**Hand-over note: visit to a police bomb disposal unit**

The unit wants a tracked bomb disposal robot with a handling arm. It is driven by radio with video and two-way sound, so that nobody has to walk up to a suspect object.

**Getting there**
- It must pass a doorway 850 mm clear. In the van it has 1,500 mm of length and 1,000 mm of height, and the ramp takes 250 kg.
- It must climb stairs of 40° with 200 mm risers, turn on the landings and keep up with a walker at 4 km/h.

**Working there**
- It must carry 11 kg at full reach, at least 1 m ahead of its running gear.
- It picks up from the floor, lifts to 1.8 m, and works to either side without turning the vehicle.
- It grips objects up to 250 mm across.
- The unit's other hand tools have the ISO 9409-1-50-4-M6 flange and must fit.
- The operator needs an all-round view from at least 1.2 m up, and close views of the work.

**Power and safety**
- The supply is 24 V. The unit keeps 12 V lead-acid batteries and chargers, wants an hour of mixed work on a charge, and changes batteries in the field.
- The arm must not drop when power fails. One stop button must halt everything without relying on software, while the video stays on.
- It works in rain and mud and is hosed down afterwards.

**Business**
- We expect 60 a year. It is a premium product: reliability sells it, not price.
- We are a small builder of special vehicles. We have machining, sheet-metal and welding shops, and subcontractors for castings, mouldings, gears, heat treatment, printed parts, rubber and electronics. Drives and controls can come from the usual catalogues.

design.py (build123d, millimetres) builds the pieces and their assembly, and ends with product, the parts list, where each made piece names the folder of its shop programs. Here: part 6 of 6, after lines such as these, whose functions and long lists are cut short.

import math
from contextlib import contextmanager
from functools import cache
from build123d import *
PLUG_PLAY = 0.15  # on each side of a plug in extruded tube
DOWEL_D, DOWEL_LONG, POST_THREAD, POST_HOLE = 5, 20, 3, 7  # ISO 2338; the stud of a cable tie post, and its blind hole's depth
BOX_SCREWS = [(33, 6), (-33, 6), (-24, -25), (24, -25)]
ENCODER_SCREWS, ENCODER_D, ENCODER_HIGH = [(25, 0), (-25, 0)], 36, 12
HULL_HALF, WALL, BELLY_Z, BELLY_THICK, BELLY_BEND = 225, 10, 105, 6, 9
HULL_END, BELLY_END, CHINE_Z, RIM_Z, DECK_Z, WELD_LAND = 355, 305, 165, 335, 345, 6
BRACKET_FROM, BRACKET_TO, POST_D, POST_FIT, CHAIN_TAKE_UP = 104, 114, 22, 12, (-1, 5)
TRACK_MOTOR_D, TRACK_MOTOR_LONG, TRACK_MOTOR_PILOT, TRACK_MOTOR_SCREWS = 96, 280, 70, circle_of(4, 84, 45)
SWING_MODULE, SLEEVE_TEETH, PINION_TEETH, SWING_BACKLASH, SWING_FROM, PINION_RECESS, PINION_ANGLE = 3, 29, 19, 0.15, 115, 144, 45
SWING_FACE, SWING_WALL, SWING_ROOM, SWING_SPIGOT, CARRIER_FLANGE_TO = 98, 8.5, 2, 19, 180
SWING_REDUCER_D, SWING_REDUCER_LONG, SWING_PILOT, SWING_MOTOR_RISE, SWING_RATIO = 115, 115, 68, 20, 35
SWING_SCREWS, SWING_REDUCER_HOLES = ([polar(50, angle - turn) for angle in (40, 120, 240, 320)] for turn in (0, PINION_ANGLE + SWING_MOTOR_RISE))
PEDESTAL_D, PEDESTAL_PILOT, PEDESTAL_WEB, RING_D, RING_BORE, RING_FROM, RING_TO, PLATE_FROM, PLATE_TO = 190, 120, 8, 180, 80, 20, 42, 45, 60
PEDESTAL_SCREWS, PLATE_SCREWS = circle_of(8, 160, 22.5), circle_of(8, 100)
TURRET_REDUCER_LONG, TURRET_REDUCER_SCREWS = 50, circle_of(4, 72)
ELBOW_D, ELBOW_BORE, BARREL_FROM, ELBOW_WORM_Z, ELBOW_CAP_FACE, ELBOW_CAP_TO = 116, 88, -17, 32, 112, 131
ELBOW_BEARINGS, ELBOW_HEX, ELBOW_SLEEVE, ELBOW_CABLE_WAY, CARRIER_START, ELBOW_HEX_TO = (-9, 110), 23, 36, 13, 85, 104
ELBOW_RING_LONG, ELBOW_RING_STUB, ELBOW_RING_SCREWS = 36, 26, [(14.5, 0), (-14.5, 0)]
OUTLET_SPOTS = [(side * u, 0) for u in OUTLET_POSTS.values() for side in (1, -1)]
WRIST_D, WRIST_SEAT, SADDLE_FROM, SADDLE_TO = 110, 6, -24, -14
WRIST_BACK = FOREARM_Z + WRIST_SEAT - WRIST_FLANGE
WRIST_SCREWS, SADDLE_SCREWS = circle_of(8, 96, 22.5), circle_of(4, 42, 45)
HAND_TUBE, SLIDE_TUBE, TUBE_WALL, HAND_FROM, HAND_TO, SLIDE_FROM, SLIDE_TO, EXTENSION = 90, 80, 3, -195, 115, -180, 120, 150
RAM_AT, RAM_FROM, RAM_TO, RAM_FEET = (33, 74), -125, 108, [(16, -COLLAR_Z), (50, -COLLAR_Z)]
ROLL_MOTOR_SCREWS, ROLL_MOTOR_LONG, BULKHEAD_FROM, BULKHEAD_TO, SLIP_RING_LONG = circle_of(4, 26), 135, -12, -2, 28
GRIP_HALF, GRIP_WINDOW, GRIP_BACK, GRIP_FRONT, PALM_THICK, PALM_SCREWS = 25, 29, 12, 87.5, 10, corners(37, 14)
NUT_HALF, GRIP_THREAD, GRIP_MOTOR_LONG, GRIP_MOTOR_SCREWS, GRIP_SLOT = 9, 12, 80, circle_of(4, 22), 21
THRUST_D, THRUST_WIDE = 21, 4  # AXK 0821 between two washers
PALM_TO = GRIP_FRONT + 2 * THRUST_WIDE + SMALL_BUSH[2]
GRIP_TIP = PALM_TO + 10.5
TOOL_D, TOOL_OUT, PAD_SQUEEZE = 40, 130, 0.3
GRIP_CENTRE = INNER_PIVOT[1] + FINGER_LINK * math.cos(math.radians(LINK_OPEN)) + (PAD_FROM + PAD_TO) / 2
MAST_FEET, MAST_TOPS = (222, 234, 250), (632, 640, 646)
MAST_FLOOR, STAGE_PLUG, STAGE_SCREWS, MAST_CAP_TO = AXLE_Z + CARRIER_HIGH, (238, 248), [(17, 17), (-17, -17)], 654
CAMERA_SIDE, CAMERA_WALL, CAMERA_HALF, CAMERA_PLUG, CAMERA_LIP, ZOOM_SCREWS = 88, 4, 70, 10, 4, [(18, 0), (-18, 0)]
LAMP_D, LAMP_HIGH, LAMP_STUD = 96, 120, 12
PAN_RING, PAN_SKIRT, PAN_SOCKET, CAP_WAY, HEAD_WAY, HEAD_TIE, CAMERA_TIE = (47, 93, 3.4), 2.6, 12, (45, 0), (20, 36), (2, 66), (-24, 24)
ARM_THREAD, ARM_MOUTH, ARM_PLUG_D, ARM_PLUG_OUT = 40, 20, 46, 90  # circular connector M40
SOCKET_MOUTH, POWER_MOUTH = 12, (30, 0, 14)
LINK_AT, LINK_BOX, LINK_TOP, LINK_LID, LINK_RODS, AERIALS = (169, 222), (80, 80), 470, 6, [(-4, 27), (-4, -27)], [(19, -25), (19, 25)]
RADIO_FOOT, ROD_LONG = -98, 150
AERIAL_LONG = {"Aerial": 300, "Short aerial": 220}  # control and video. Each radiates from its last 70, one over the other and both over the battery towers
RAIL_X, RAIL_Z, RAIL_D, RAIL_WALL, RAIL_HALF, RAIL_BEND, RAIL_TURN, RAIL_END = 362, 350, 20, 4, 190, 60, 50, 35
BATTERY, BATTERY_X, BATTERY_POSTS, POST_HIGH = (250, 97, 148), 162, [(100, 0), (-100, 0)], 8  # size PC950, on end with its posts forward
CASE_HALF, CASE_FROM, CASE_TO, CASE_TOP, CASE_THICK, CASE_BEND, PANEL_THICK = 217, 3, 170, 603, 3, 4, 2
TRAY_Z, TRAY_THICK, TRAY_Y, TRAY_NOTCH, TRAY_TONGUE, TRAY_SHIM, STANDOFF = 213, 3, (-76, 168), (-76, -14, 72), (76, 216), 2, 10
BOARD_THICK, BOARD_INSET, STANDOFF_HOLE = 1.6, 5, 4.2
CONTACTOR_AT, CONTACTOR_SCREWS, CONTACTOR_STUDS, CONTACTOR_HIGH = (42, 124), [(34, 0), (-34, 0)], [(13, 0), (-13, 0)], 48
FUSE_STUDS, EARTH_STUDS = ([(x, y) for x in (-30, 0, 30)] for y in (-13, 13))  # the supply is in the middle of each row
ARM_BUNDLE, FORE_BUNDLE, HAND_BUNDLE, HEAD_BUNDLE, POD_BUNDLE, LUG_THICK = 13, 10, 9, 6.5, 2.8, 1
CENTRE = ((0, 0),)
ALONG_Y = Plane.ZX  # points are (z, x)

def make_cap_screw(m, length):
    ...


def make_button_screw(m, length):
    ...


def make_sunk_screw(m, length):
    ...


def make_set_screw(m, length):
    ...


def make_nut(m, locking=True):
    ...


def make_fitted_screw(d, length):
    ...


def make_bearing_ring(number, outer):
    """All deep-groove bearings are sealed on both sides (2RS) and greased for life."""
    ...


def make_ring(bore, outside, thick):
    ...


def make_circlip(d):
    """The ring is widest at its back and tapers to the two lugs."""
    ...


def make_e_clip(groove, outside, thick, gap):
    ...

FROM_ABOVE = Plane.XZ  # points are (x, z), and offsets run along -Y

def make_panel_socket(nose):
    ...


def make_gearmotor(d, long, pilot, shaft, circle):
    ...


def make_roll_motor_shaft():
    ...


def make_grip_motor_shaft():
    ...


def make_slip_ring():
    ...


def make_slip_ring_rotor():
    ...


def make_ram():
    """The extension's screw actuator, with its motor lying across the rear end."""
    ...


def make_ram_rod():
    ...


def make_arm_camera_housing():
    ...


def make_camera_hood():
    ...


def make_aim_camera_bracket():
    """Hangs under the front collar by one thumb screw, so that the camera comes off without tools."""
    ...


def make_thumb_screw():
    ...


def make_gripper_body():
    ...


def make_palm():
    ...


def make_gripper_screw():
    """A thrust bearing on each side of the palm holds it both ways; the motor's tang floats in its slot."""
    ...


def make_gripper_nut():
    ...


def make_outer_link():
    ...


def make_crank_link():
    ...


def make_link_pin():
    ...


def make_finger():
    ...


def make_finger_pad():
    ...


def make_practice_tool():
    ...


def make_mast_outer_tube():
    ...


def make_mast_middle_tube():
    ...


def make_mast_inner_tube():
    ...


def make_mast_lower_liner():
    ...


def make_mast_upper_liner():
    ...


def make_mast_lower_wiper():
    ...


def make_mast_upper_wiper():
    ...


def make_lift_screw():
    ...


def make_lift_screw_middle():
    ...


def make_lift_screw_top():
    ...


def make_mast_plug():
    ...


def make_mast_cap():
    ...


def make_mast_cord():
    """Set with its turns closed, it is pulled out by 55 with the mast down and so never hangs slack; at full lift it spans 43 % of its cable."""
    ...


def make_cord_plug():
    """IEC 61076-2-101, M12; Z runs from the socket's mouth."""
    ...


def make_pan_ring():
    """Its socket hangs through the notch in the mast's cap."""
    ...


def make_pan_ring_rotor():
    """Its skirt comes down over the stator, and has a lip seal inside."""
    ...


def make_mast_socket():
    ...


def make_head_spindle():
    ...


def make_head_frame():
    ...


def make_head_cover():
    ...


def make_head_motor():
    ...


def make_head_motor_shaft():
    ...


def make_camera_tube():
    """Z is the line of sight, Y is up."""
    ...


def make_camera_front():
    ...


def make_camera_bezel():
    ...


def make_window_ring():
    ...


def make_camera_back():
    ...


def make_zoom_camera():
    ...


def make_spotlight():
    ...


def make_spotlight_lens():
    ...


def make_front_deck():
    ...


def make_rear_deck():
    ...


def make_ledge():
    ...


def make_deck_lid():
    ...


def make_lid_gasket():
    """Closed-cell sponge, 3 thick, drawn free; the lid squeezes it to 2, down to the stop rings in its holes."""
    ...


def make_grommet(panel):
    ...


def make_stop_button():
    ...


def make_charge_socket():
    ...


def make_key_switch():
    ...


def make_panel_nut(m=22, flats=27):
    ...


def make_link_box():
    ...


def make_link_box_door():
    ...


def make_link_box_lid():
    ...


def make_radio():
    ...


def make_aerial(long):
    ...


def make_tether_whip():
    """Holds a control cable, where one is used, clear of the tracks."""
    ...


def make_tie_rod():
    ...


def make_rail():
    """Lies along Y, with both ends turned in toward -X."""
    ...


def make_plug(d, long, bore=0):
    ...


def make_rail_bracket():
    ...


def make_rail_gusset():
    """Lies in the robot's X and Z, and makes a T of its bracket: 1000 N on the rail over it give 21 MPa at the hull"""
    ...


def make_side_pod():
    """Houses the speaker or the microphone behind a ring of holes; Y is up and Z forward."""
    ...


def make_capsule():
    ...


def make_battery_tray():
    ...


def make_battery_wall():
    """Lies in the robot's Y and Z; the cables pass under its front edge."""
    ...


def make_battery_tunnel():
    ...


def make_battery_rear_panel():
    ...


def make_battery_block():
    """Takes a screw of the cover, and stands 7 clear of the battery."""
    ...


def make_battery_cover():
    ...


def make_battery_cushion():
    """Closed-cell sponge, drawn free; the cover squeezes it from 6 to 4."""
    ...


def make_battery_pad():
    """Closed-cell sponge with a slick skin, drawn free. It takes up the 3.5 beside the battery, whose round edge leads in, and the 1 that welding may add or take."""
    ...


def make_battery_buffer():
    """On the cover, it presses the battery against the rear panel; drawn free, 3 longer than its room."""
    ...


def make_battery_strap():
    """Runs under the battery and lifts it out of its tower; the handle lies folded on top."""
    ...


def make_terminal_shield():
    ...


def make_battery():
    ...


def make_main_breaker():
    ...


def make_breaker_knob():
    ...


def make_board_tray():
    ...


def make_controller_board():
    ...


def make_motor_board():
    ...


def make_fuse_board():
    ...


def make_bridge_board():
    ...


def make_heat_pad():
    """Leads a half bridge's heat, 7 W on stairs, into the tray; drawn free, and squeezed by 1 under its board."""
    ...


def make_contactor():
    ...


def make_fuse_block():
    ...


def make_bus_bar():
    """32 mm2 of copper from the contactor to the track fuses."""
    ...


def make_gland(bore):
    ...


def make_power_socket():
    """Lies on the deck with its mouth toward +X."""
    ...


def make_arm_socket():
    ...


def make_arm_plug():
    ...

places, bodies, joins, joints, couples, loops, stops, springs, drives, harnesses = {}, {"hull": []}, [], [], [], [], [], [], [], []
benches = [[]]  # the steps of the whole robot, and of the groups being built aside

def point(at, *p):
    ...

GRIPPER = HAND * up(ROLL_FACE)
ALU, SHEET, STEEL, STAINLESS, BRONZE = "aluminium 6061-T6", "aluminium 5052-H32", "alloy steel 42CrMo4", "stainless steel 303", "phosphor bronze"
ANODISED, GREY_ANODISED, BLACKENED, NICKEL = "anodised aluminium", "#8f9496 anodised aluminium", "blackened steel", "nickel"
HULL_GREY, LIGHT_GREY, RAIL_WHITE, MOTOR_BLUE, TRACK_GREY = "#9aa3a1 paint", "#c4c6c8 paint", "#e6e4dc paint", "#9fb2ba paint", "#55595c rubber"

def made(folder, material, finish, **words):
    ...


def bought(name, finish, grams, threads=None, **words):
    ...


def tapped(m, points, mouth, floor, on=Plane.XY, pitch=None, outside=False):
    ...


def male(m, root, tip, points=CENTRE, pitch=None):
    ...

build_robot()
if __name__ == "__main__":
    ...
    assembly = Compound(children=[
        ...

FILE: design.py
        *[at * make_roll_motor_shaft() for at in places["Roll motor shaft"]],  # Roll motor shaft
        *[at * make_slip_ring() for at in places["Slip ring"]],  # Slip ring
        *[at * make_slip_ring_rotor() for at in places["Slip ring rotor"]],  # Slip ring rotor
        *[at * make_ram() for at in places["Ram"]],  # Ram
        *[at * make_ram_rod() for at in places["Ram rod"]],  # Ram rod
        *[at * make_arm_camera_housing() for at in places["Arm camera housing"]],  # Arm camera housing
        *[at * make_camera_hood() for at in places["Camera hood"]],  # Camera hood
        *[at * make_aim_camera_bracket() for at in places["Aim camera bracket"]],  # Aim camera bracket
        *[at * make_thumb_screw() for at in places["Thumb screw"]],  # Thumb screw
        *[at * make_gripper_body() for at in places["Gripper body"]],  # Gripper body
        *[at * make_gearmotor(28, GRIP_MOTOR_LONG, 14, 6, 22) for at in places["Grip motor"]],  # Grip motor
        *[at * make_grip_motor_shaft() for at in places["Grip motor shaft"]],  # Grip motor shaft
        *[at * make_gripper_screw() for at in places["Gripper screw"]],  # Gripper screw
        *[at * make_gripper_nut() for at in places["Gripper nut"]],  # Gripper nut
        *[at * make_palm() for at in places["Palm"]],  # Palm
        *[at * make_crank_link() for at in places["Crank link"]],  # Crank link
        *[at * make_outer_link() for at in places["Outer link"]],  # Outer link
        *[at * make_link_pin() for at in places["Link pin"]],  # Link pin
        *[at * make_e_clip(6, 12, 0.7, 5.2) for at in places["E clip 6"]],  # E clip 6
        *[at * make_finger() for at in places["Finger"]],  # Finger
        *[at * make_finger_pad() for at in places["Finger pad"]],  # Finger pad
        *[at * make_practice_tool() for at in places["Practice tool"]],  # Practice tool
        *[at * make_lift_screw() for at in places["Lift screw"]],  # Lift screw
        *[at * make_lift_screw_middle() for at in places["Lift screw middle"]],  # Lift screw middle
        *[at * make_lift_screw_top() for at in places["Lift screw top"]],  # Lift screw top
        *[at * make_mast_plug() for at in places["Mast plug"]],  # Mast plug
        *[at * make_mast_outer_tube() for at in places["Mast outer tube"]],  # Mast outer tube
        *[at * make_mast_middle_tube() for at in places["Mast middle tube"]],  # Mast middle tube
        *[at * make_mast_inner_tube() for at in places["Mast inner tube"]],  # Mast inner tube
        *[at * make_mast_lower_liner() for at in places["Mast lower liner"]],  # Mast lower liner
        *[at * make_mast_lower_wiper() for at in places["Mast lower wiper"]],  # Mast lower wiper
        *[at * make_mast_upper_liner() for at in places["Mast upper liner"]],  # Mast upper liner
        *[at * make_mast_upper_wiper() for at in places["Mast upper wiper"]],  # Mast upper wiper
        *[at * make_mast_socket() for at in places["Mast socket"]],  # Mast socket
        *[at * make_mast_cap() for at in places["Mast cap"]],  # Mast cap
        *[at * make_head_spindle() for at in places["Head spindle"]],  # Head spindle
        *[at * make_pan_ring() for at in places["Pan slip ring"]],  # Pan slip ring
        *[at * make_pan_ring_rotor() for at in places["Pan slip ring rotor"]],  # Pan slip ring rotor
        *[at * make_head_frame() for at in places["Head frame"]],  # Head frame
        *[at * make_head_cover() for at in places["Head cover"]],  # Head cover
        *[at * make_circlip(15) for at in places["Circlip 15"]],  # Circlip 15
        *[at * make_head_motor() for at in places["Head motor"]],  # Head motor
        *[at * make_head_motor_shaft() for at in places["Head motor shaft"]],  # Head motor shaft
        *[at * make_camera_tube() for at in places["Camera tube"]],  # Camera tube
        *[at * make_camera_front() for at in places["Camera front"]],  # Camera front
        *[at * make_camera_bezel() for at in places["Camera bezel"]],  # Camera bezel
        *[at * make_window_ring() for at in places["Window ring"]],  # Window ring
        *[at * make_ring(0, 34, 2) for at in places["Camera window"]],  # Camera window
        *[at * make_camera_back() for at in places["Camera back"]],  # Camera back
        *[at * make_zoom_camera() for at in places["Zoom camera"]],  # Zoom camera
        *[at * make_spotlight() for at in places["Spotlight"]],  # Spotlight
        *[at * make_spotlight_lens() for at in places["Spotlight lens"]],  # Spotlight lens
        *[at * make_nut(8, False) for at in places["Nut M8"]],  # Nut M8
        *[at * make_nut(8) for at in places["Lock nut M8"]],  # Lock nut M8
        *[at * make_ring(10.5, 20, 2) for at in places["Washer M10"]],  # Washer M10
        *[at * make_front_deck() for at in places["Front deck"]],  # Front deck
        *[at * make_rear_deck() for at in places["Rear deck"]],  # Rear deck
        *[at * make_ledge() for at in places["Ledge"]],  # Ledge
        *[at * make_deck_lid() for at in places["Deck lid"]],  # Deck lid
        *[at * make_lid_gasket() for at in places["Lid gasket"]],  # Lid gasket
        *[at * make_grommet(DECK_Z - RIM_Z) for at in places["Deck grommet"]],  # Deck grommet
        *[at * make_grommet(PANEL_THICK) for at in places["Panel grommet"]],  # Panel grommet
        *[at * make_grommet(TRAY_THICK) for at in places["Tray grommet"]],  # Tray grommet
        *[at * make_stop_button() for at in places["Stop button"]],  # Stop button
        *[at * make_charge_socket() for at in places["Charge socket"]],  # Charge socket
        *[at * make_key_switch() for at in places["Key switch"]],  # Key switch
        *[at * make_power_socket() for at in places["Power socket"]],  # Power socket
        *[at * make_arm_socket() for at in places["Arm socket"]],  # Arm socket
        *[at * make_arm_plug() for at in places["Arm plug"]],  # Arm plug
        *[at * make_panel_socket(12) for at in places["Cord socket"]],  # Cord socket
        *[at * make_mast_cord() for at in places["Mast cord"]],  # Mast cord
        *[at * make_cord_plug() for at in places["Cord plug"]],  # Cord plug
        *[at * make_gland(POD_BUNDLE) for at in places["Pod gland"]],  # Pod gland
        *[at * make_panel_nut() for at in places["Panel nut"]],  # Panel nut
        *[at * make_panel_nut(32, 38) for at in places["Large panel nut"]],  # Large panel nut
        *[at * make_panel_nut(ARM_THREAD, 46) for at in places["Arm socket nut"]],  # Arm socket nut
        *[at * make_link_box() for at in places["Link box"]],  # Link box
        *[at * make_link_box_door() for at in places["Link box door"]],  # Link box door
        *[at * make_link_box_lid() for at in places["Link box lid"]],  # Link box lid
        *[at * make_radio() for at in places["Radio"]],  # Radio
        *[at * make_aerial(AERIAL_LONG["Aerial"]) for at in places["Aerial"]],  # Aerial
        *[at * make_aerial(AERIAL_LONG["Short aerial"]) for at in places["Short aerial"]],  # Short aerial
        *[at * make_tether_whip() for at in places["Tether whip"]],  # Tether whip
        *[at * make_tie_rod() for at in places["Tie rod"]],  # Tie rod
        *[at * make_nut(5) for at in places["Nut M5"]],  # Nut M5
        *[at * make_nut(6) for at in places["Nut M6"]],  # Nut M6
        *[at * make_ring(5.2, 7, 2) for at in places["Stop ring"]],  # Stop ring
        *[at * make_rail() for at in places["Rail"]],  # Rail
        *[at * make_plug(RAIL_D - 2 * RAIL_WALL, 12) for at in places["Rail plug"]],  # Rail plug
        *[at * make_rail_bracket() for at in places["Rail bracket"]],  # Rail bracket
        *[at * make_rail_gusset() for at in places["Rail gusset"]],  # Rail gusset
        *[at * make_side_pod() for at in places["Side pod"]],  # Side pod
        *[at * make_capsule() for at in places["Speaker"]],  # Speaker
        *[at * make_capsule() for at in places["Microphone"]],  # Microphone
        *[at * make_battery_tray() for at in places["Battery tray"]],  # Battery tray
        *[at * make_battery_wall() for at in places["Battery wall"]],  # Battery wall
        *[at * make_battery_tunnel() for at in places["Battery tunnel"]],  # Battery tunnel
        *[at * make_battery_rear_panel() for at in places["Battery rear panel"]],  # Battery rear panel
        *[at * make_battery_block() for at in places["Battery block"]],  # Battery block
        *[at * make_battery_cover() for at in places["Battery cover"]],  # Battery cover
        *[at * make_battery_cushion() for at in places["Battery cushion"]],  # Battery cushion
        *[at * make_battery_pad() for at in places["Battery pad"]],  # Battery pad
        *[at * make_battery_buffer() for at in places["Battery buffer"]],  # Battery buffer
        *[at * make_terminal_shield() for at in places["Terminal shield"]],  # Terminal shield
        *[at * make_battery() for at in places["Battery"]],  # Battery
        *[at * make_battery_strap() for at in places["Battery strap"]],  # Battery strap
        *[at * make_main_breaker() for at in places["Main breaker"]],  # Main breaker
        *[at * make_breaker_knob() for at in places["Breaker knob"]],  # Breaker knob
        *[at * make_board_tray() for at in places["Board tray"]],  # Board tray
        *[at * make_ring(5.3, 15, TRAY_SHIM) for at in places["Tray shim"]],  # Tray shim
        *[at * make_ring(3, STANDOFF_HOLE, STANDOFF) for at in places["Standoff"]],  # Standoff

        *[at * make_heat_pad() for at in places["Heat pad"]],  # Heat pad
        *[at * make_controller_board() for at in places["Controller board"]],  # Controller board
        *[at * make_motor_board() for at in places["Motor board"]],  # Motor board
        *[at * make_fuse_board() for at in places["Fuse board"]],  # Fuse board
        *[at * make_bridge_board() for at in places["Bridge board"]],  # Bridge board
        *[at * make_contactor() for at in places["Contactor"]],  # Contactor
        *[at * make_fuse_block() for at in places["Fuse block"]],  # Fuse block
        *[at * make_bus_bar() for at in places["Bus bar"]],  # Bus bar
        *[at * make_ring(8.2, THRUST_D, THRUST_WIDE - 1) for at in places["Thrust bearing"]],  # Thrust bearing
        *[at * make_ring(8, THRUST_D, 1) for at in places["Thrust bearing washer"]],  # Thrust bearing washer
        *[at * make_bearing_ring("6201", False) for at in places["Bearing 6201 inner"]],  # Bearing 6201 inner
        *[at * make_bearing_ring("6201", True) for at in places["Bearing 6201 outer"]],  # Bearing 6201 outer
        *[at * make_bearing_ring("6203", False) for at in places["Bearing 6203 inner"]],  # Bearing 6203 inner
        *[at * make_bearing_ring("6203", True) for at in places["Bearing 6203 outer"]],  # Bearing 6203 outer
        *[at * make_bearing_ring("6205", False) for at in places["Bearing 6205 inner"]],  # Bearing 6205 inner
        *[at * make_bearing_ring("6205", True) for at in places["Bearing 6205 outer"]],  # Bearing 6205 outer
        *[at * make_bearing_ring("6802", False) for at in places["Bearing 6802 inner"]],  # Bearing 6802 inner
        *[at * make_bearing_ring("6802", True) for at in places["Bearing 6802 outer"]],  # Bearing 6802 outer
        *[at * make_bearing_ring("6807", False) for at in places["Bearing 6807 inner"]],  # Bearing 6807 inner
        *[at * make_bearing_ring("6807", True) for at in places["Bearing 6807 outer"]],  # Bearing 6807 outer
        *[at * make_bearing_ring("6809", False) for at in places["Bearing 6809 inner"]],  # Bearing 6809 inner
        *[at * make_bearing_ring("6809", True) for at in places["Bearing 6809 outer"]],  # Bearing 6809 outer
        *[at * make_bearing_ring("6901", False) for at in places["Bearing 6901 inner"]],  # Bearing 6901 inner
        *[at * make_bearing_ring("6901", True) for at in places["Bearing 6901 outer"]],  # Bearing 6901 outer
        *[at * make_bearing_ring("6904", False) for at in places["Bearing 6904 inner"]],  # Bearing 6904 inner
        *[at * make_bearing_ring("6904", True) for at in places["Bearing 6904 outer"]],  # Bearing 6904 outer
        *[at * make_bearing_ring("7004", False) for at in places["Bearing 7004 inner"]],  # Bearing 7004 inner
        *[at * make_bearing_ring("7004", True) for at in places["Bearing 7004 outer"]],  # Bearing 7004 outer
        *[at * make_bearing_ring("7008", False) for at in places["Bearing 7008 inner"]],  # Bearing 7008 inner
        *[at * make_bearing_ring("7008", True) for at in places["Bearing 7008 outer"]],  # Bearing 7008 outer
        *[at * make_bearing_ring("22206", False) for at in places["Bearing 22206 inner"]],  # Bearing 22206 inner
        *[at * make_bearing_ring("22206", True) for at in places["Bearing 22206 outer"]],  # Bearing 22206 outer
        *[at * make_bearing_ring("32008", False) for at in places["Bearing 32008 inner"]],  # Bearing 32008 inner
        *[at * make_bearing_ring("32008", True) for at in places["Bearing 32008 outer"]],  # Bearing 32008 outer
        *[at * make_button_screw(3, 5) for at in places["Button screw M3x5"]],  # Button screw M3x5
        *[at * make_button_screw(3, 8) for at in places["Button screw M3x8"]],  # Button screw M3x8
        *[at * make_button_screw(3, 30) for at in places["Button screw M3x30"]],  # Button screw M3x30
        *[at * make_button_screw(4, 8) for at in places["Button screw M4x8"]],  # Button screw M4x8
        *[at * make_button_screw(5, 16) for at in places["Button screw M5x16"]],  # Button screw M5x16
        *[at * make_button_screw(5, 20) for at in places["Button screw M5x20"]],  # Button screw M5x20
        *[at * make_cap_screw(3, 8) for at in places["Cap screw M3x8"]],  # Cap screw M3x8
        *[at * make_cap_screw(3, 20) for at in places["Cap screw M3x20"]],  # Cap screw M3x20
        *[at * make_cap_screw(4, 14) for at in places["Cap screw M4x14"]],  # Cap screw M4x14
        *[at * make_cap_screw(4, 25) for at in places["Cap screw M4x25"]],  # Cap screw M4x25
        *[at * make_cap_screw(4, 60) for at in places["Cap screw M4x60"]],  # Cap screw M4x60
        *[at * make_cap_screw(5, 14) for at in places["Cap screw M5x14"]],  # Cap screw M5x14
        *[at * make_cap_screw(5, 20) for at in places["Cap screw M5x20"]],  # Cap screw M5x20
        *[at * make_cap_screw(5, 25) for at in places["Cap screw M5x25"]],  # Cap screw M5x25
        *[at * make_cap_screw(5, 40) for at in places["Cap screw M5x40"]],  # Cap screw M5x40
        *[at * make_cap_screw(5, 60) for at in places["Cap screw M5x60"]],  # Cap screw M5x60
        *[at * make_cap_screw(5, 90) for at in places["Cap screw M5x90"]],  # Cap screw M5x90
        *[at * make_cap_screw(6, 10) for at in places["Cap screw M6x10"]],  # Cap screw M6x10
        *[at * make_cap_screw(6, 16) for at in places["Cap screw M6x16"]],  # Cap screw M6x16
        *[at * make_cap_screw(6, 20) for at in places["Cap screw M6x20"]],  # Cap screw M6x20
        *[at * make_cap_screw(6, 25) for at in places["Cap screw M6x25"]],  # Cap screw M6x25
        *[at * make_cap_screw(6, 90) for at in places["Cap screw M6x90"]],  # Cap screw M6x90
        *[at * make_cap_screw(8, 20) for at in places["Cap screw M8x20"]],  # Cap screw M8x20
        *[at * make_cap_screw(8, 25) for at in places["Cap screw M8x25"]],  # Cap screw M8x25
        *[at * make_cap_screw(8, 30) for at in places["Cap screw M8x30"]],  # Cap screw M8x30
        *[at * make_cap_screw(8, 45) for at in places["Cap screw M8x45"]],  # Cap screw M8x45
        *[at * make_cap_screw(10, 30) for at in places["Cap screw M10x30"]],  # Cap screw M10x30
        *[at * make_cap_screw(10, 60) for at in places["Cap screw M10x60"]],  # Cap screw M10x60
        *[at * make_cap_screw(10, 70) for at in places["Cap screw M10x70"]],  # Cap screw M10x70
        *[at * make_fitted_screw(8, 12) for at in places["Fitted screw 8x12"]],  # Fitted screw 8x12
        *[at * make_fitted_screw(12, 60) for at in places["Fitted screw 12x60"]],  # Fitted screw 12x60
        *[at * make_set_screw(5, 10) for at in places["Set screw M5x10"]],  # Set screw M5x10
        *[at * make_set_screw(6, 12) for at in places["Set screw M6x12"]],  # Set screw M6x12
        *[at * make_sunk_screw(3, 10) for at in places["Sunk screw M3x10"]],  # Sunk screw M3x10
        *[at * make_sunk_screw(3, 16) for at in places["Sunk screw M3x16"]],  # Sunk screw M3x16
        *[at * make_sunk_screw(4, 10) for at in places["Sunk screw M4x10"]],  # Sunk screw M4x10
        *[at * make_sunk_screw(4, 12) for at in places["Sunk screw M4x12"]],  # Sunk screw M4x12
        *[at * make_sunk_screw(4, 14) for at in places["Sunk screw M4x14"]],  # Sunk screw M4x14
        *[at * make_sunk_screw(5, 20) for at in places["Sunk screw M5x20"]],  # Sunk screw M5x20
        *[at * make_sunk_screw(6, 20) for at in places["Sunk screw M6x20"]],  # Sunk screw M6x20
        *[at * make_sunk_screw(6, 30) for at in places["Sunk screw M6x30"]],  # Sunk screw M6x30
        *[at * make_sunk_screw(8, 20) for at in places["Sunk screw M8x20"]],  # Sunk screw M8x20
        *[at * make_sunk_screw(8, 25) for at in places["Sunk screw M8x25"]],  # Sunk screw M8x25
        *[at * make_sunk_screw(8, 30) for at in places["Sunk screw M8x30"]],  # Sunk screw M8x30
        *[at * make_sunk_screw(10, 70) for at in places["Sunk screw M10x70"]],  # Sunk screw M10x70
    ])
    product = {
        "name": "Tracked bomb disposal robot",
        "yearly": 60,
        "pieces": {
            "Worm box": made("worm_box", ALU, ANODISED),
            "Worm box lid": made("worm_box_lid", ALU, ANODISED),
            "Worm": bought("worm reducer set, 35 centres, 40:1, 17 N m: ground steel worm and throated bronze wheel", "steel", 100),
            "Worm wheel": bought("worm reducer set, 35 centres, 40:1, 17 N m: ground steel worm and throated bronze wheel", "bronze", 225),
            "Flipper worm": bought("worm reducer set with slip clutch in the wheel, 35 centres, 40:1, 17 N m, set to 12 N m", "steel", 100),
            "Clutch wheel": bought("worm reducer set with slip clutch in the wheel, 35 centres, 40:1, 17 N m, set to 12 N m", "bronze", 360),
            "Grease plug": bought("filler plug M6 x 8 with sealing coat", "stainless steel", 1.3, male(6, 0, -8)),
            "Flipper motor": bought("DC motor 24 V 200 W 3000 rpm with spring brake", MOTOR_BLUE, 1750),
            "Flipper motor shaft": bought("DC motor 24 V 200 W 3000 rpm with spring brake", "steel", 15),
            "Turret motor": bought("DC motor 24 V 80 W 3000 rpm with spring brake", MOTOR_BLUE, 950),
            "Turret motor shaft": bought("DC motor 24 V 80 W 3000 rpm with spring brake", "steel", 15),
            "Shoulder motor": bought("DC motor 24 V 150 W 3000 rpm with spring brake", MOTOR_BLUE, 1250),
            "Shoulder motor shaft": bought("DC motor 24 V 150 W 3000 rpm with spring brake", "steel", 15),
            "Elbow motor": bought("DC motor 24 V 120 W 3000 rpm with spring brake", MOTOR_BLUE, 1150),
            "Elbow motor shaft": bought("DC motor 24 V 120 W 3000 rpm with spring brake", "steel", 15),
            "Wrist motor": bought("DC motor 24 V 60 W 3000 rpm with spring brake", MOTOR_BLUE, 700),
            "Wrist motor shaft": bought("DC motor 24 V 60 W 3000 rpm with spring brake", "steel", 15),
            "Encoder": bought("multi-turn absolute magnetic encoder 12 V, CAN", "dark grey paint", 50),
            "Encoder magnet": {"bought": "MAGNET 6x3"},
            "Belly": made("belly", SHEET, HULL_GREY),
            "Drain": bought("one-way drain plug M12", "stainless steel", 11, male(12, 0, -BELLY_THICK)),
            "Left hull side": made("left_hull_side", ALU, HULL_GREY),
            "Right hull side": made("right_hull_side", ALU, HULL_GREY),
            "Nose pod": made("nose_pod", "aluminium A356", HULL_GREY),
            "Nose hatch": made("nose_hatch", SHEET, HULL_GREY),
            "Nose band": made("nose_band", ALU, ANODISED),
            "Bullet camera": bought("sealed bullet camera 12 V 1.5 W", "black plastic", 70),
            "Cable bush": bought("push-in cable bush for a 16 hole", "black plastic", 1, material="HDPE"),
            "Drive carrier": made("drive_carrier", ALU, ANODISED),
            "Swing carrier": made("swing_carrier", ALU, ANODISED),
            "Sleeve bush": bought("PTFE-lined bronze bush ISO 3547 75 x 80 x 30", "bronze", 150),
            "Sleeve seal": bought("lip seal 75 x 85 x 4", "black rubber", 12, material="rubber NBR"),
            "Thrust ring": made("thrust_ring", "acetal (POM)", "black plastic"),
            "Plain sleeve": made("plain_sleeve", STEEL, NICKEL),
            "Geared sleeve": made("geared_sleeve", STEEL, NICKEL),
            "Sleeve washer": bought("hardened thrust washer TRA 4860", "steel", 16),
            "Idle axle": made("idle_axle", STEEL, NICKEL),
            "Drive axle": made("drive_axle", STEEL, NICKEL),
            "Axle spacer": made("axle_spacer", STAINLESS, "stainless steel"),
            "Axle seal": bought("lip seal 36 x 47 x 7", "black rubber", 8, material="rubber NBR"),
            "Axle washer": made("axle_washer", STAINLESS, "stainless steel"),
            "Wheel stub": made("wheel_stub", STAINLESS, "stainless steel"),
            "Axle sprocket": made("axle_sprocket", STEEL, BLACKENED),
            "Motor sprocket": made("motor_sprocket", STEEL, BLACKENED),
            "Chain": bought("roller chain 08B, 40 links", "blackened steel", 350),
            "Drive bracket": made("drive_bracket", ALU, ANODISED),
            "Track motor": bought("DC motor 24 V 500 W with 29:1 gearhead, brake and encoder", "black paint", 6800, tapped(6, TRACK_MOTOR_SCREWS, BRACKET_FROM, BRACKET_FROM - 14)),
            "Track motor shaft": bought("DC motor 24 V 500 W with 29:1 gearhead, brake and encoder", "steel", 260),
            "Swing bracket": made("swing_bracket", ALU, ANODISED),
            "Swing pinion": made("swing_pinion", "case-hardening steel 16MnCr5", BLACKENED),
            "Needle bearing": bought("drawn cup needle bearing HK 4512, 45 x 52 x 12, 27 kN static", "steel", 33),
            "Flipper reducer": bought("planetary reducer size 115, 35:1, 340 N m, 600 peak", "blackened steel", 4400, tapped(4, BOX_SCREWS, 0, -10) + tapped(8, SWING_REDUCER_HOLES, -SWING_REDUCER_LONG, 20 - SWING_REDUCER_LONG)),
            "Flipper reducer output": bought("planetary reducer size 115, 35:1, 340 N m, 600 peak", "steel", 1150, tapped(8, CENTRE, *[SWING_FACE - SWING_REDUCER_LONG - PINION_RECESS + z for z in (0, 19)])),
            "Flipper reducer input": bought("planetary reducer size 115, 35:1, 340 N m, 600 peak", "steel", 80),
            "Flipper plate": made("flipper_plate", ALU, GREY_ANODISED),
            "Tie bar": made("tie_bar", "stainless steel 304", "stainless steel"),
            "Tip axle": made("tip_axle", "stainless steel 304", "stainless steel"),
            "Tip wheel": made("tip_wheel", ALU, GREY_ANODISED),
            "Tip spacer": made("tip_spacer", STAINLESS, "stainless steel"),
            "Hub cap": made("hub_cap", ALU, ANODISED),
            "Pulley": made("pulley", ALU, GREY_ANODISED),
            "Idler": made("idler", "acetal (POM)", "#b9bcbc plastic"),
            "Idler spacer": made("idler_spacer", STAINLESS, "stainless steel"),
            "Eccentric": made("eccentric", "aluminium 7075-T6", GREY_ANODISED),
            "Roller": made("roller", "acetal (POM)", "#b9bcbc plastic"),
            "Roller spacer": made("roller_spacer", STAINLESS, "stainless steel"),
            "Roller axle": made("roller_axle", "aluminium 7075-T6", GREY_ANODISED),
            "Dowel": {"bought": "ISO2338 5x20"},
            "Arm dowel": {"bought": "ISO2338 8x30"},
            "Roller block": made("roller_block", ALU, GREY_ANODISED),
            "Main track": made("main_track", "rubber NR", TRACK_GREY),
            "Main track cords": bought("endless aramid-corded flat belt 16 x 4 x 1869", "black rubber", 150, material="rubber CR"),
            "Flipper track": made("flipper_track", "rubber NR", TRACK_GREY),
            "Flipper track cords": bought("endless aramid-corded flat belt 16 x 4 x 1393", "black rubber", 112, material="rubber CR"),
            "Key 8x7x28": bought("parallel key DIN 6885 A 8x7x28", "steel", 11),
            "Key 8x7x100": bought("parallel key DIN 6885 A 8x7x100", "steel", 43),
            "Pedestal": made("pedestal", ALU, ANODISED),
            "Slewing ring outer": bought("sealed four-point slewing bearing 80 x 180 x 22", "blackened steel", 1750),
            "Slewing ring inner": bought("sealed four-point slewing bearing 80 x 180 x 22", "blackened steel", 1250, tapped(8, PLATE_SCREWS, RING_TO, RING_FROM)),
            "Turret reducer": bought("planetary reducer size 90, 38:1, 160 N m", "blackened steel", 1500, tapped(4, BOX_SCREWS, 0, -10) + tapped(6, TURRET_REDUCER_SCREWS, -TURRET_REDUCER_LONG, 16 - TURRET_REDUCER_LONG)),
            "Turret reducer output": bought("planetary reducer size 90, 38:1, 160 N m", "steel", 440),
            "Turret reducer input": bought("planetary reducer size 90, 38:1, 160 N m", "steel", 75),
            "Turret hub": made("turret_hub", STEEL, BLACKENED),
            "Turret plate": made("turret_plate", ALU, ANODISED),
            "Shoulder housing": made("shoulder_housing", ALU, ANODISED),
            "Shoulder cover": made("shoulder_cover", ALU, ANODISED),
            "Shoulder cap": made("shoulder_cap", SHEET, ANODISED),
            "Shoulder cheek": made("shoulder_cheek", ALU, ANODISED),
            "Shoulder shim": bought("laminated peel shim 58 x 68 x 0.5", "stainless steel", 4),
            "Shoulder shaft": made("shoulder_shaft", STEEL, NICKEL),
            "Shoulder quill": made("shoulder_quill", STEEL, BLACKENED),
            "Key 4x4x16": bought("parallel key DIN 6885 A 4x4x16", "steel", 2),
            "Shoulder reducer": bought("flat planetary reducer size 160 with hexagon bores, 55:1, 420 N m", "steel", 3000),
            "Shoulder reducer output": bought("flat planetary reducer size 160 with hexagon bores, 55:1, 420 N m", "steel", 750),
            "Shoulder reducer input": bought("flat planetary reducer size 160 with hexagon bores, 55:1, 420 N m", "steel", 58),
            "Upper arm root": made("upper_arm_root", ALU, GREY_ANODISED),
            "Upper arm tube": made("upper_arm_tube", ALU, GREY_ANODISED),
            "Elbow head": made("elbow_head", ALU, GREY_ANODISED),
            "Elbow barrel": made("elbow_barrel", ALU, ANODISED),
            "Elbow wheel": bought("worm reducer set, 35 centres, 15:1, 12 N m: ground steel worm and throated bronze wheel", "bronze", 145),
            "Elbow worm": bought("worm reducer set, 35 centres, 15:1, 12 N m: ground steel worm and throated bronze wheel", "steel", 100),
            "Elbow reducer": bought("hollow strain wave reducer set size 32 (110 x 44) with hexagon output hub, 100:1, 281 N m mean, 433 peak", "steel", 620),
            "Elbow reducer output": bought("hollow strain wave reducer set size 32 (110 x 44) with hexagon output hub, 100:1, 281 N m mean, 433 peak", "steel", 350),
            "Elbow reducer input": bought("hollow strain wave reducer set size 32 (110 x 44) with hexagon output hub, 100:1, 281 N m mean, 433 peak", "steel", 450),
            "Elbow shaft": made("elbow_shaft", STEEL, NICKEL, threads=male(20, ELBOW_BEARINGS[1] + 12, ELBOW_CAP_TO - 2, pitch=1)),
            "Elbow cap": made("elbow_cap", ALU, ANODISED),
            "Arm seal": bought("lip seal 48 x 68 x 7", "black rubber", 18, material="rubber NBR"),
            "Lock nut": bought("self-locking bearing nut, size KM4, M20 x 1", "steel", 20, tapped(20, CENTRE, 0, 6, pitch=1)),
            "Ring magnet": bought("diametral ring magnet 19 x 14 x 3", "chrome", 3),
            "Hollow encoder": bought("hollow absolute magnetic encoder 12 V, CAN", "dark grey paint", 40, tapped(3, ELBOW_RING_SCREWS, ENCODER_HIGH, ENCODER_HIGH - 7)),
            "Elbow slip ring": bought("sealed capsule slip ring, 2 x 5 A and 22 x 3 A, for power, CAN and video", "aluminium", 35),
            "Elbow slip ring rotor": bought("sealed capsule slip ring, 2 x 5 A and 22 x 3 A, for power, CAN and video", "black plastic", 10),
            "Forearm root": made("forearm_root", ALU, ANODISED),
            "Forearm tube": made("forearm_tube", ALU, ANODISED),
            "Outlet block": bought("terminal block for two pairs of binding posts, 24 V 5 A", "#aab0b6 plastic", 18, tapped(4, OUTLET_SPOTS, 10, 1.5)),
            "Red binding post": bought("binding post M4, red", "#d0202a plastic", 3, male(4, 10, 3)),
            "Black binding post": bought("binding post M4, black", "black plastic", 3, male(4, 10, 3)),
            "Elbow dome": made("elbow_dome", "PA12", LIGHT_GREY),
            "Wrist head": made("wrist_head", ALU, ANODISED),
            "Wrist reducer": bought("sealed strain wave reducer size 25 (107 x 52) with input shaft and cross roller bearing, 80:1, 113 N m mean, 178 peak", "steel", 900, tapped(4, BOX_SCREWS, 0, -10)),
            "Wrist reducer output": bought("sealed strain wave reducer size 25 (107 x 52) with input shaft and cross roller bearing, 80:1, 113 N m mean, 178 peak", "steel", 520, tapped(8, SADDLE_SCREWS, WRIST_BACK - SADDLE_FROM, WRIST_BACK - SADDLE_FROM + 14)),
            "Wrist reducer input": bought("sealed strain wave reducer size 25 (107 x 52) with input shaft and cross roller bearing, 80:1, 113 N m mean, 178 peak", "steel", 80),
            "Wrist worm": bought("worm reducer set, 35 centres, 15:1, 12 N m, 12 bore: ground steel worm and throated bronze wheel", "steel", 100),
            "Wrist wheel": bought("worm reducer set, 35 centres, 15:1, 12 N m, 12 bore: ground steel worm and throated bronze wheel", "bronze", 225),
            "Tie post": bought("cable tie post M3", "stainless steel", 7, male(POST_THREAD, 0, -4)),
            "Saddle": made("saddle", ALU, ANODISED),
            "Hand tube": made("hand_tube", ALU, ANODISED),
            "Side cover": made("side_cover", SHEET, ANODISED),
            "Front collar": made("front_collar", ALU, ANODISED),
            "Rear collar": made("rear_collar", ALU, ANODISED),
            "Hand liner": made("hand_liner", "PA12", "#d8d6d0 plastic"),
            "Hand wiper": made("hand_wiper", "rubber NBR", "black rubber"),
            "Slide tube": made("slide_tube", ALU, ANODISED),
            "Slide tail": made("slide_tail", "acetal (POM)", "black plastic"),
            "Slide socket": bought("sealed panel socket M17, 12-pole", "chrome", 30, male(22, 0, -18, pitch=1)),
            "Roll housing": made("roll_housing", ALU, ANODISED),
            "Roll spindle": made("roll_spindle", "aluminium 7075-T6", ANODISED),
            "Circlip 45": bought("circlip DIN 471 45", BLACKENED, 6),
            "Key 6x6x12": bought("parallel key DIN 6885 A 6x6x12", "steel", 3),
            "Key 2x2x12": bought("parallel key DIN 6885 A 2x2x12", "steel", 0.4),
            "Roll gear": made("roll_gear", STEEL, BLACKENED),
            "Roll pinion": made("roll_pinion", STEEL, BLACKENED),
            "Roll gear case": made("roll_gear_case", ALU, ANODISED),
            "Small bush": bought("sintered bronze bush ISO 2795 8 x 12 x 8", "bronze", 3.5),
            "Roll bulkhead": made("roll_bulkhead", ALU, ANODISED),
            "Roll motor": bought("DC motor 24 V 40 W with 175:1 gearhead, 8 N m, spring brake and CAN encoder", "black paint", 520, tapped(3, ROLL_MOTOR_SCREWS, 0, -8)),
            "Roll motor shaft": bought("DC motor 24 V 40 W with 175:1 gearhead, 8 N m, spring brake and CAN encoder", "steel", 16),
            "Slip ring": bought("capsule slip ring, 2 x 5 A", "black plastic", 18),
            "Slip ring rotor": bought("capsule slip ring, 2 x 5 A", "black plastic", 4),
            "Ram": bought("electric linear actuator 24 V 35 W, 150 stroke, 500 N, self-locking to 500 N, with motor and end switches", "aluminium", 520),
            "Ram rod": bought("electric linear actuator 24 V 35 W, 150 stroke, 500 N, self-locking to 500 N, with motor and end switches", "chrome", 130, tapped(6, [RAM_AT], SLIDE_TO, SLIDE_TO - 18)),
            "Arm camera housing": made("arm_camera_housing", ALU, ANODISED),
            "Camera hood": made("camera_hood", "PA12", "black plastic"),
            "Aim camera bracket": made("aim_camera_bracket", ALU, ANODISED),
            "Thumb screw": bought("knurled thumb screw M6 x 22", "#d0202a plastic", 16, male(6, 0, -22)),
            "Gripper body": made("gripper_body", ALU, ANODISED),
            "Grip motor": bought("DC motor 24 V 30 W with two-stage 70:1 gearhead, 5 N m", "black paint", 260, tapped(3, GRIP_MOTOR_SCREWS, 0, -8)),
            "Grip motor shaft": bought("DC motor 24 V 30 W with two-stage 70:1 gearhead, 5 N m", "steel", 9),
            "Gripper screw": made("gripper_screw", STEEL, BLACKENED, threads=male(GRIP_THREAD, 31, GRIP_FRONT) + male(8, PALM_TO - 3, GRIP_TIP)),
            "Gripper nut": made("gripper_nut", BRONZE, "bronze", threads=tapped(GRIP_THREAD, CENTRE, NUT_HALF, -NUT_HALF)),
            "Palm": made("palm", ALU, ANODISED),
            "Crank link": made("crank_link", "aluminium 7075-T6", ANODISED),
            "Outer link": made("outer_link", "aluminium 7075-T6", ANODISED),
            "Link pin": made("link_pin", STAINLESS, "stainless steel"),
            "E clip 6": {"bought": "DIN6799 6"},
            "Finger": made("finger", ALU, GREY_ANODISED),
            "Finger pad": made("finger_pad", "rubber NR", "black rubber"),
            "Practice tool": bought("inert practice tool, solid", "#2c2c30 paint", 1500, prop=True),
            "Lift screw": bought("telescopic lead screw actuator with motor 24 V 35 W and end switches, 610 stroke", "dark grey paint", 900, [t for side in (1, -1) for t in tapped(4, [(0, MAST_FEET[0] + 7)], side * (32 - PLUG_PLAY), side * (22 - PLUG_PLAY), FROM_ABOVE)]),
            "Lift screw middle": bought("telescopic lead screw actuator with motor 24 V 35 W and end switches, 610 stroke", "steel", 330, tapped(4, STAGE_SCREWS, STAGE_PLUG[0], MAST_FEET[1])),
            "Lift screw top": bought("telescopic lead screw actuator with motor 24 V 35 W and end switches, 610 stroke", "aluminium", 170, tapped(6, CENTRE, MAST_TOPS[2] - 14, MAST_TOPS[2] - 26)),
            "Mast plug": made("mast_plug", ALU, ANODISED),
            "Mast outer tube": made("mast_outer_tube", ALU, ANODISED),
            "Mast middle tube": made("mast_middle_tube", ALU, ANODISED),
            "Mast inner tube": made("mast_inner_tube", ALU, ANODISED),
            "Mast lower liner": made("mast_lower_liner", "PA12", "#d8d6d0 plastic"),
            "Mast lower wiper": made("mast_lower_wiper", "rubber NBR", "black rubber"),
            "Mast upper liner": made("mast_upper_liner", "PA12", "#d8d6d0 plastic"),
            "Mast upper wiper": made("mast_upper_wiper", "rubber NBR", "black rubber"),
            "Mast socket": made("mast_socket", ALU, ANODISED),
            "Mast cap": made("mast_cap", ALU, ANODISED),
            "Head spindle": made("head_spindle", STAINLESS, "stainless steel"),
            "Pan slip ring": bought("pancake slip ring with skirt, lip seal and M12 socket, 14 x 1.5 A", "black plastic", 50, male(12, -4, -PAN_SOCKET, [CAP_WAY], 1)),
            "Pan slip ring rotor": bought("pancake slip ring with skirt, lip seal and M12 socket, 14 x 1.5 A", "black plastic", 40),
            "Head frame": made("head_frame", ALU, ANODISED),
            "Head cover": made("head_cover", "PA12", LIGHT_GREY),
            "Circlip 15": bought("circlip DIN 471 15", BLACKENED, 0.6, flexible=True),
            "Head motor": bought("DC motor 24 V 8 W with 600:1 spur and worm gear and potentiometer", "dark grey paint", 190),
            "Head motor shaft": bought("DC motor 24 V 8 W with 600:1 spur and worm gear and potentiometer", "steel", 7),
            "Camera tube": made("camera_tube", ALU, ANODISED),
            "Camera front": made("camera_front", ALU, ANODISED),
            "Camera bezel": made("camera_bezel", SHEET, "#4d5560 anodised aluminium"),
            "Window ring": made("window_ring", ALU, ANODISED),
            "Camera window": bought("glass disc 34 x 2", "clear", 4.5, material="glass"),
            "Camera back": made("camera_back", ALU, ANODISED),
            "Zoom camera": bought("colour zoom camera module 12 V 4 W", "black plastic", 260, tapped(3, ZOOM_SCREWS, CAMERA_PLUG - CAMERA_HALF, CAMERA_PLUG - CAMERA_HALF + 9)),
            "Spotlight": bought("sealed LED spot lamp 24 V 18 W, M8 stud", "aluminium", 380, tapped(8, CENTRE, CAMERA_SIDE / 2 - LAMP_HIGH, CAMERA_SIDE / 2 - LAMP_HIGH - LAMP_STUD, ALONG_Y, outside=True)),
            "Spotlight lens": bought("sealed LED spot lamp 24 V 18 W, M8 stud", "#eef4f4 plastic", 40),
            "Nut M8": {"bought": "ISO4032 M8"},
            "Lock nut M8": {"bought": "ISO7040 M8"},
            "Washer M10": {"bought": "ISO7089 M10"},
            "Front deck": made("front_deck", ALU, LIGHT_GREY),
            "Rear deck": made("rear_deck", ALU, LIGHT_GREY),
            "Ledge": made("ledge", ALU, ANODISED),
            "Deck lid": made("deck_lid", ALU, LIGHT_GREY),
            "Lid gasket": made("lid_gasket", "foam", "black rubber"),
            "Deck grommet": bought("grommet for a 26 hole, 10 panel", "black rubber", 6, material="rubber EPDM"),
            "Panel grommet": bought("grommet for a 26 hole, 2 panel", "black rubber", 3, material="rubber EPDM"),
            "Tray grommet": bought("grommet for a 26 hole, 3 panel", "black rubber", 3, material="rubber EPDM"),
            "Stop button": bought("emergency stop button 22 mm, latching, 24 V 3 A", "#d0202a plastic", 45, male(22, 0, -20, pitch=1)),
            "Charge socket": bought("panel socket 2-pole 10 A with cap", "black plastic", 35, male(22, 0, -20, pitch=1)),
            "Key switch": bought("sealed key switch 22 mm, two-pole, 24 V 3 A", "stainless steel", 55, male(22, 0, -20, pitch=1)),
            "Power socket": bought("deck socket SB175, 175 A, with leads", "#7a7d80 plastic", 190, male(32, 0, -18, pitch=1.5)),
            "Arm socket": bought("sealed circular connector M40, 43-pole, 13 A", "#6b705c paint", 130, male(ARM_THREAD, 0, -18, pitch=1.5) + male(ARM_THREAD, 3, ARM_MOUTH, pitch=1.5)),
            "Arm plug": bought("sealed circular connector M40, 43-pole, 13 A", "#6b705c paint", 290, tapped(ARM_THREAD, CENTRE, 4, ARM_MOUTH, pitch=1.5)),
            "Cord socket": bought("sealed panel socket M12, 17-pole, with leads", "chrome", 28, male(22, 0, -18, pitch=1) + male(12, 3, SOCKET_MOUTH, pitch=1)),
            "Mast cord": bought("retractile coiled PUR cord 14 x 0.14 with a screened video core and two moulded M12 plugs, 150 to 900 long", "black rubber", 95),
            "Cord plug": bought("retractile coiled PUR cord 14 x 0.14 with a screened video core and two moulded M12 plugs, 150 to 900 long", "black plastic", 14, tapped(12, CENTRE, -6, 0, pitch=1)),
            "Pod gland": bought("cable gland with reducing seal for 2 to 5 mm", "black plastic", 16, male(22, 0, -20, pitch=1)),
            "Panel nut": bought("panel nut M22 x 1", "stainless steel", 9, tapped(22, CENTRE, 5, 0, pitch=1)),
            "Large panel nut": bought("panel nut M32 x 1.5", "stainless steel", 17, tapped(32, CENTRE, 5, 0, pitch=1.5)),
            "Arm socket nut": bought("panel nut M40 x 1.5", "stainless steel", 23, tapped(ARM_THREAD, CENTRE, 5, 0, pitch=1.5)),
            "Link box": made("link_box", ALU, "#7f8a8c paint"),
            "Link box door": made("link_box_door", SHEET, "#7f8a8c paint"),
            "Link box lid": made("link_box_lid", ALU, "#7f8a8c paint"),
            "Radio": bought("radio modem and video transmitter 12 V 8 W", "dark grey paint", 300, male(12, LINK_LID - 2, LINK_LID + 10, AERIALS, pitch=1)),
            "Aerial": bought("screw-on whip aerial with raised dipole, 2.4 GHz, 300 long", "black plastic", 35, tapped(12, CENTRE, 0, 12, pitch=1)),
            "Short aerial": bought("screw-on whip aerial with raised dipole, 2.3 GHz, 220 long", "black plastic", 32, tapped(12, CENTRE, 0, 12, pitch=1)),
            "Tether whip": bought("glass-fibre whip, M5 stud", "#e2dcb8 plastic", 14, male(5, 0, -8)),
            "Tie rod": bought("stud M6 x 150, threaded at both ends, stainless", "stainless steel", 33, male(6, -20, 0) + male(6, 12 - ROD_LONG, -ROD_LONG)),
            "Nut M5": {"bought": "ISO7040 M5"},
            "Nut M6": {"bought": "ISO7040 M6"},
            "Stop ring": bought("spacer ring 5.2 x 7 x 2, stainless", "stainless steel", 0.3),
            "Rail": made("rail", SHEET, RAIL_WHITE),
            "Rail plug": bought("ribbed tube end plug 20 x 4", "#e6e4dc plastic", 2, material="HDPE"),
            "Rail bracket": made("rail_bracket", SHEET, RAIL_WHITE),
            "Rail gusset": made("rail_gusset", SHEET, RAIL_WHITE),
            "Side pod": made("side_pod", ALU, ANODISED),
            "Speaker": bought("sealed speaker 50 mm, 8 ohm 2 W", "black plastic", 70),
            "Microphone": bought("sealed microphone insert 50 mm", "black plastic", 45),
            "Battery tray": made("battery_tray", SHEET, ANODISED),
            "Battery wall": made("battery_wall", SHEET, ANODISED),
            "Battery tunnel": made("battery_tunnel", SHEET, ANODISED),
            "Battery rear panel": made("battery_rear_panel", SHEET, ANODISED),
            "Battery block": made("battery_block", ALU, ANODISED),
            "Battery cover": made("battery_cover", SHEET, ANODISED),
            "Battery cushion": made("battery_cushion", "foam", "black rubber"),
            "Battery pad": made("battery_pad", "foam", "black rubber"),
            "Battery buffer": made("battery_buffer", "rubber NR", "black rubber"),
            "Terminal shield": made("terminal_shield", "rubber NR", "black rubber"),
            "Battery": bought("sealed lead-acid (AGM) battery 12 V 34 Ah, size PC950", "black plastic", 9000, tapped(6, BATTERY_POSTS, BATTERY[2] + POST_HIGH, BATTERY[2] - 6)),
            "Battery strap": bought("endless lifting strap with handle, polyester webbing 25 x 1", "#d9a21b plastic", 20, material="fabric"),
            "Main breaker": bought("main switch and circuit breaker 24 V 125 A, sealed, with leads", "#aab0b6 plastic", 380),
            "Breaker knob": bought("main switch and circuit breaker 24 V 125 A, sealed, with leads", "black plastic", 9),
            "Board tray": made("board_tray", SHEET, ANODISED),
            "Tray shim": bought("laminated peel washer 5.3 x 15 x 2", "aluminium", 0.8),
            "Standoff": {"bought": "STANDOFF M3x10"},
            "Heat pad": bought("thermal gap pad 14 x 26 x 8, 6 W/m K, self-adhesive", "#8a9099 rubber", 9, material="silicone rubber"),
            "Controller board": made("controller_board", "FR4", "green plastic"),
            "Motor board": made("motor_board", "FR4", "green plastic"),
            "Fuse board": made("fuse_board", "FR4", "green plastic"),
            "Bridge board": made("bridge_board", "FR4", "green plastic"),
            "Contactor": bought("sealed DC contactor 150 A, coil 24 V", "black plastic", 250, tapped(6, CONTACTOR_STUDS, CONTACTOR_HIGH, CONTACTOR_HIGH - 14)),
            "Fuse block": bought("distribution block 200 A with negative bar and two slow bolt-down fuses 32 V 70 A", "black plastic", 230, tapped(6, FUSE_STUDS + EARTH_STUDS, CONTACTOR_HIGH, CONTACTOR_HIGH - 14)),
            "Bus bar": made("bus_bar", "copper", "tin"),
            "Thrust bearing": bought("needle thrust bearing AXK 0821 with two washers", "steel", 4.5),
            "Thrust bearing washer": bought("needle thrust bearing AXK 0821 with two washers", "steel", 2.3),
            "Bearing 6201 inner": {"bought": "BEARING 6201"},
            "Bearing 6201 outer": {"bought": "BEARING 6201"},
            "Bearing 6203 inner": {"bought": "BEARING 6203"},
            "Bearing 6203 outer": {"bought": "BEARING 6203"},
            "Bearing 6205 inner": {"bought": "BEARING 6205"},
            "Bearing 6205 outer": {"bought": "BEARING 6205"},
            "Bearing 6802 inner": {"bought": "BEARING 6802"},
            "Bearing 6802 outer": {"bought": "BEARING 6802"},
            "Bearing 6807 inner": bought("thin-section ball bearing 6807-2RS", "steel", 12),
            "Bearing 6807 outer": bought("thin-section ball bearing 6807-2RS", "steel", 17),
            "Bearing 6809 inner": bought("thin-section ball bearing 6809-2RS", "steel", 16),
            "Bearing 6809 outer": bought("thin-section ball bearing 6809-2RS", "steel", 24),
            "Bearing 6901 inner": {"bought": "BEARING 6901"},
            "Bearing 6901 outer": {"bought": "BEARING 6901"},
            "Bearing 6904 inner": bought("thin-section ball bearing 6904-2RS", "steel", 14),
            "Bearing 6904 outer": bought("thin-section ball bearing 6904-2RS", "steel", 23),
            "Bearing 7004 inner": bought("angular contact ball bearing 7004", "steel", 27),
            "Bearing 7004 outer": bought("angular contact ball bearing 7004", "steel", 41),
            "Bearing 7008 inner": bought("angular contact ball bearing 7008", "steel", 76),
            "Bearing 7008 outer": bought("angular contact ball bearing 7008", "steel", 114),
            "Bearing 22206 inner": bought("spherical roller bearing 22206, 60 kN static", "steel", 110),
            "Bearing 22206 outer": bought("spherical roller bearing 22206, 60 kN static", "steel", 180),
            "Bearing 32008 inner": bought("tapered roller bearing 32008", "steel", 108),
            "Bearing 32008 outer": bought("tapered roller bearing 32008", "steel", 162),
            "Button screw M3x5": {"bought": "ISO7380 M3x5"},
            "Button screw M3x8": {"bought": "ISO7380 M3x8"},
            "Button screw M3x30": {"bought": "ISO7380 M3x30"},
            "Button screw M4x8": {"bought": "ISO7380 M4x8"},
            "Button screw M5x16": {"bought": "ISO7380 M5x16"},
            "Button screw M5x20": {"bought": "ISO7380 M5x20"},
            "Cap screw M3x8": {"bought": "ISO4762 M3x8"},
            "Cap screw M3x20": {"bought": "ISO4762 M3x20"},
            "Cap screw M4x14": {"bought": "ISO4762 M4x14"},
            "Cap screw M4x25": {"bought": "ISO4762 M4x25"},
            "Cap screw M4x60": {"bought": "ISO4762 M4x60"},
            "Cap screw M5x14": {"bought": "ISO4762 M5x14"},
            "Cap screw M5x20": {"bought": "ISO4762 M5x20"},
            "Cap screw M5x25": {"bought": "ISO4762 M5x25"},
            "Cap screw M5x40": {"bought": "ISO4762 M5x40"},
            "Cap screw M5x60": {"bought": "ISO4762 M5x60"},
            "Cap screw M5x90": {"bought": "ISO4762 M5x90"},
            "Cap screw M6x10": {"bought": "ISO4762 M6x10"},
            "Cap screw M6x16": {"bought": "ISO4762 M6x16"},
            "Cap screw M6x20": {"bought": "ISO4762 M6x20"},
            "Cap screw M6x25": {"bought": "ISO4762 M6x25"},
            "Cap screw M6x90": {"bought": "ISO4762 M6x90"},
            "Cap screw M8x20": {"bought": "ISO4762 M8x20"},
            "Cap screw M8x25": {"bought": "ISO4762 M8x25"},
            "Cap screw M8x30": {"bought": "ISO4762 M8x30"},
            "Cap screw M8x45": {"bought": "ISO4762 M8x45"},
            "Cap screw M10x30": {"bought": "ISO4762 M10x30"},
            "Cap screw M10x60": {"bought": "ISO4762 M10x60"},
            "Cap screw M10x70": {"bought": "ISO4762 M10x70"},
            "Fitted screw 8x12": bought("shoulder screw ISO 7379 8 x 12, M6", "stainless steel", 12, male(6, -12, -23)),
            "Fitted screw 12x60": bought("shoulder screw ISO 7379 12 x 60, M10", BLACKENED, 79, male(10, -60, -76)),
            "Set screw M5x10": {"bought": "ISO4026 M5x10"},
            "Set screw M6x12": {"bought": "ISO4026 M6x12"},
            "Sunk screw M3x10": {"bought": "ISO10642 M3x10"},
            "Sunk screw M3x16": {"bought": "ISO10642 M3x16"},
            "Sunk screw M4x10": {"bought": "ISO10642 M4x10"},
            "Sunk screw M4x12": {"bought": "ISO10642 M4x12"},
            "Sunk screw M4x14": {"bought": "ISO10642 M4x14"},
            "Sunk screw M5x20": {"bought": "ISO10642 M5x20"},
            "Sunk screw M6x20": {"bought": "ISO10642 M6x20"},
            "Sunk screw M6x30": {"bought": "ISO10642 M6x30"},
            "Sunk screw M8x20": {"bought": "ISO10642 M8x20"},
            "Sunk screw M8x25": {"bought": "ISO10642 M8x25"},
            "Sunk screw M8x30": {"bought": "ISO10642 M8x30"},
            "Sunk screw M10x70": {"bought": "ISO10642 M10x70"},
        },
        "bodies": bodies,
        "joins": joins,
        "joints": joints,
        "couples": couples,
        "loops": loops,
        "stops": stops,
        "springs": springs,
        "drives": drives,
        "harnesses": harnesses,
        "order": benches[0],
        "tools": [{"on": "Palm-1", "at": point(GRIPPER, 0, 0, GRIP_CENTRE), "payload_kg": 11}],
        "spec": {"grams": 200000, "volts": 24},
        "show": [
            {"move": {"turret": 7, "shoulder": 135, "elbow": -88, "wrist pitch": -27, "front flippers": 45, "rear flippers": 45}, "seconds": 1.4},
            {"move": {"left track": 180, "right track": 180, "mast lift": 400, "pan": -25, "tilt": -20}, "seconds": 1},
            {"move": {"shoulder": 30, "elbow": 10, "wrist pitch": -40, "front flippers": 0, "rear flippers": 0}, "seconds": 1.2},
            {"move": {"turret": 40, "pan": 40, "extension": 150, "wrist roll": 90}, "seconds": 1},
            {"move": {"shoulder": -8, "elbow": -8, "wrist pitch": 16, "wrist roll": 0, "tilt": -35}, "seconds": 1},
            {"move": {"tool": TOOL_OUT, "grip": 20}, "seconds": 0.8},
        ],
    }
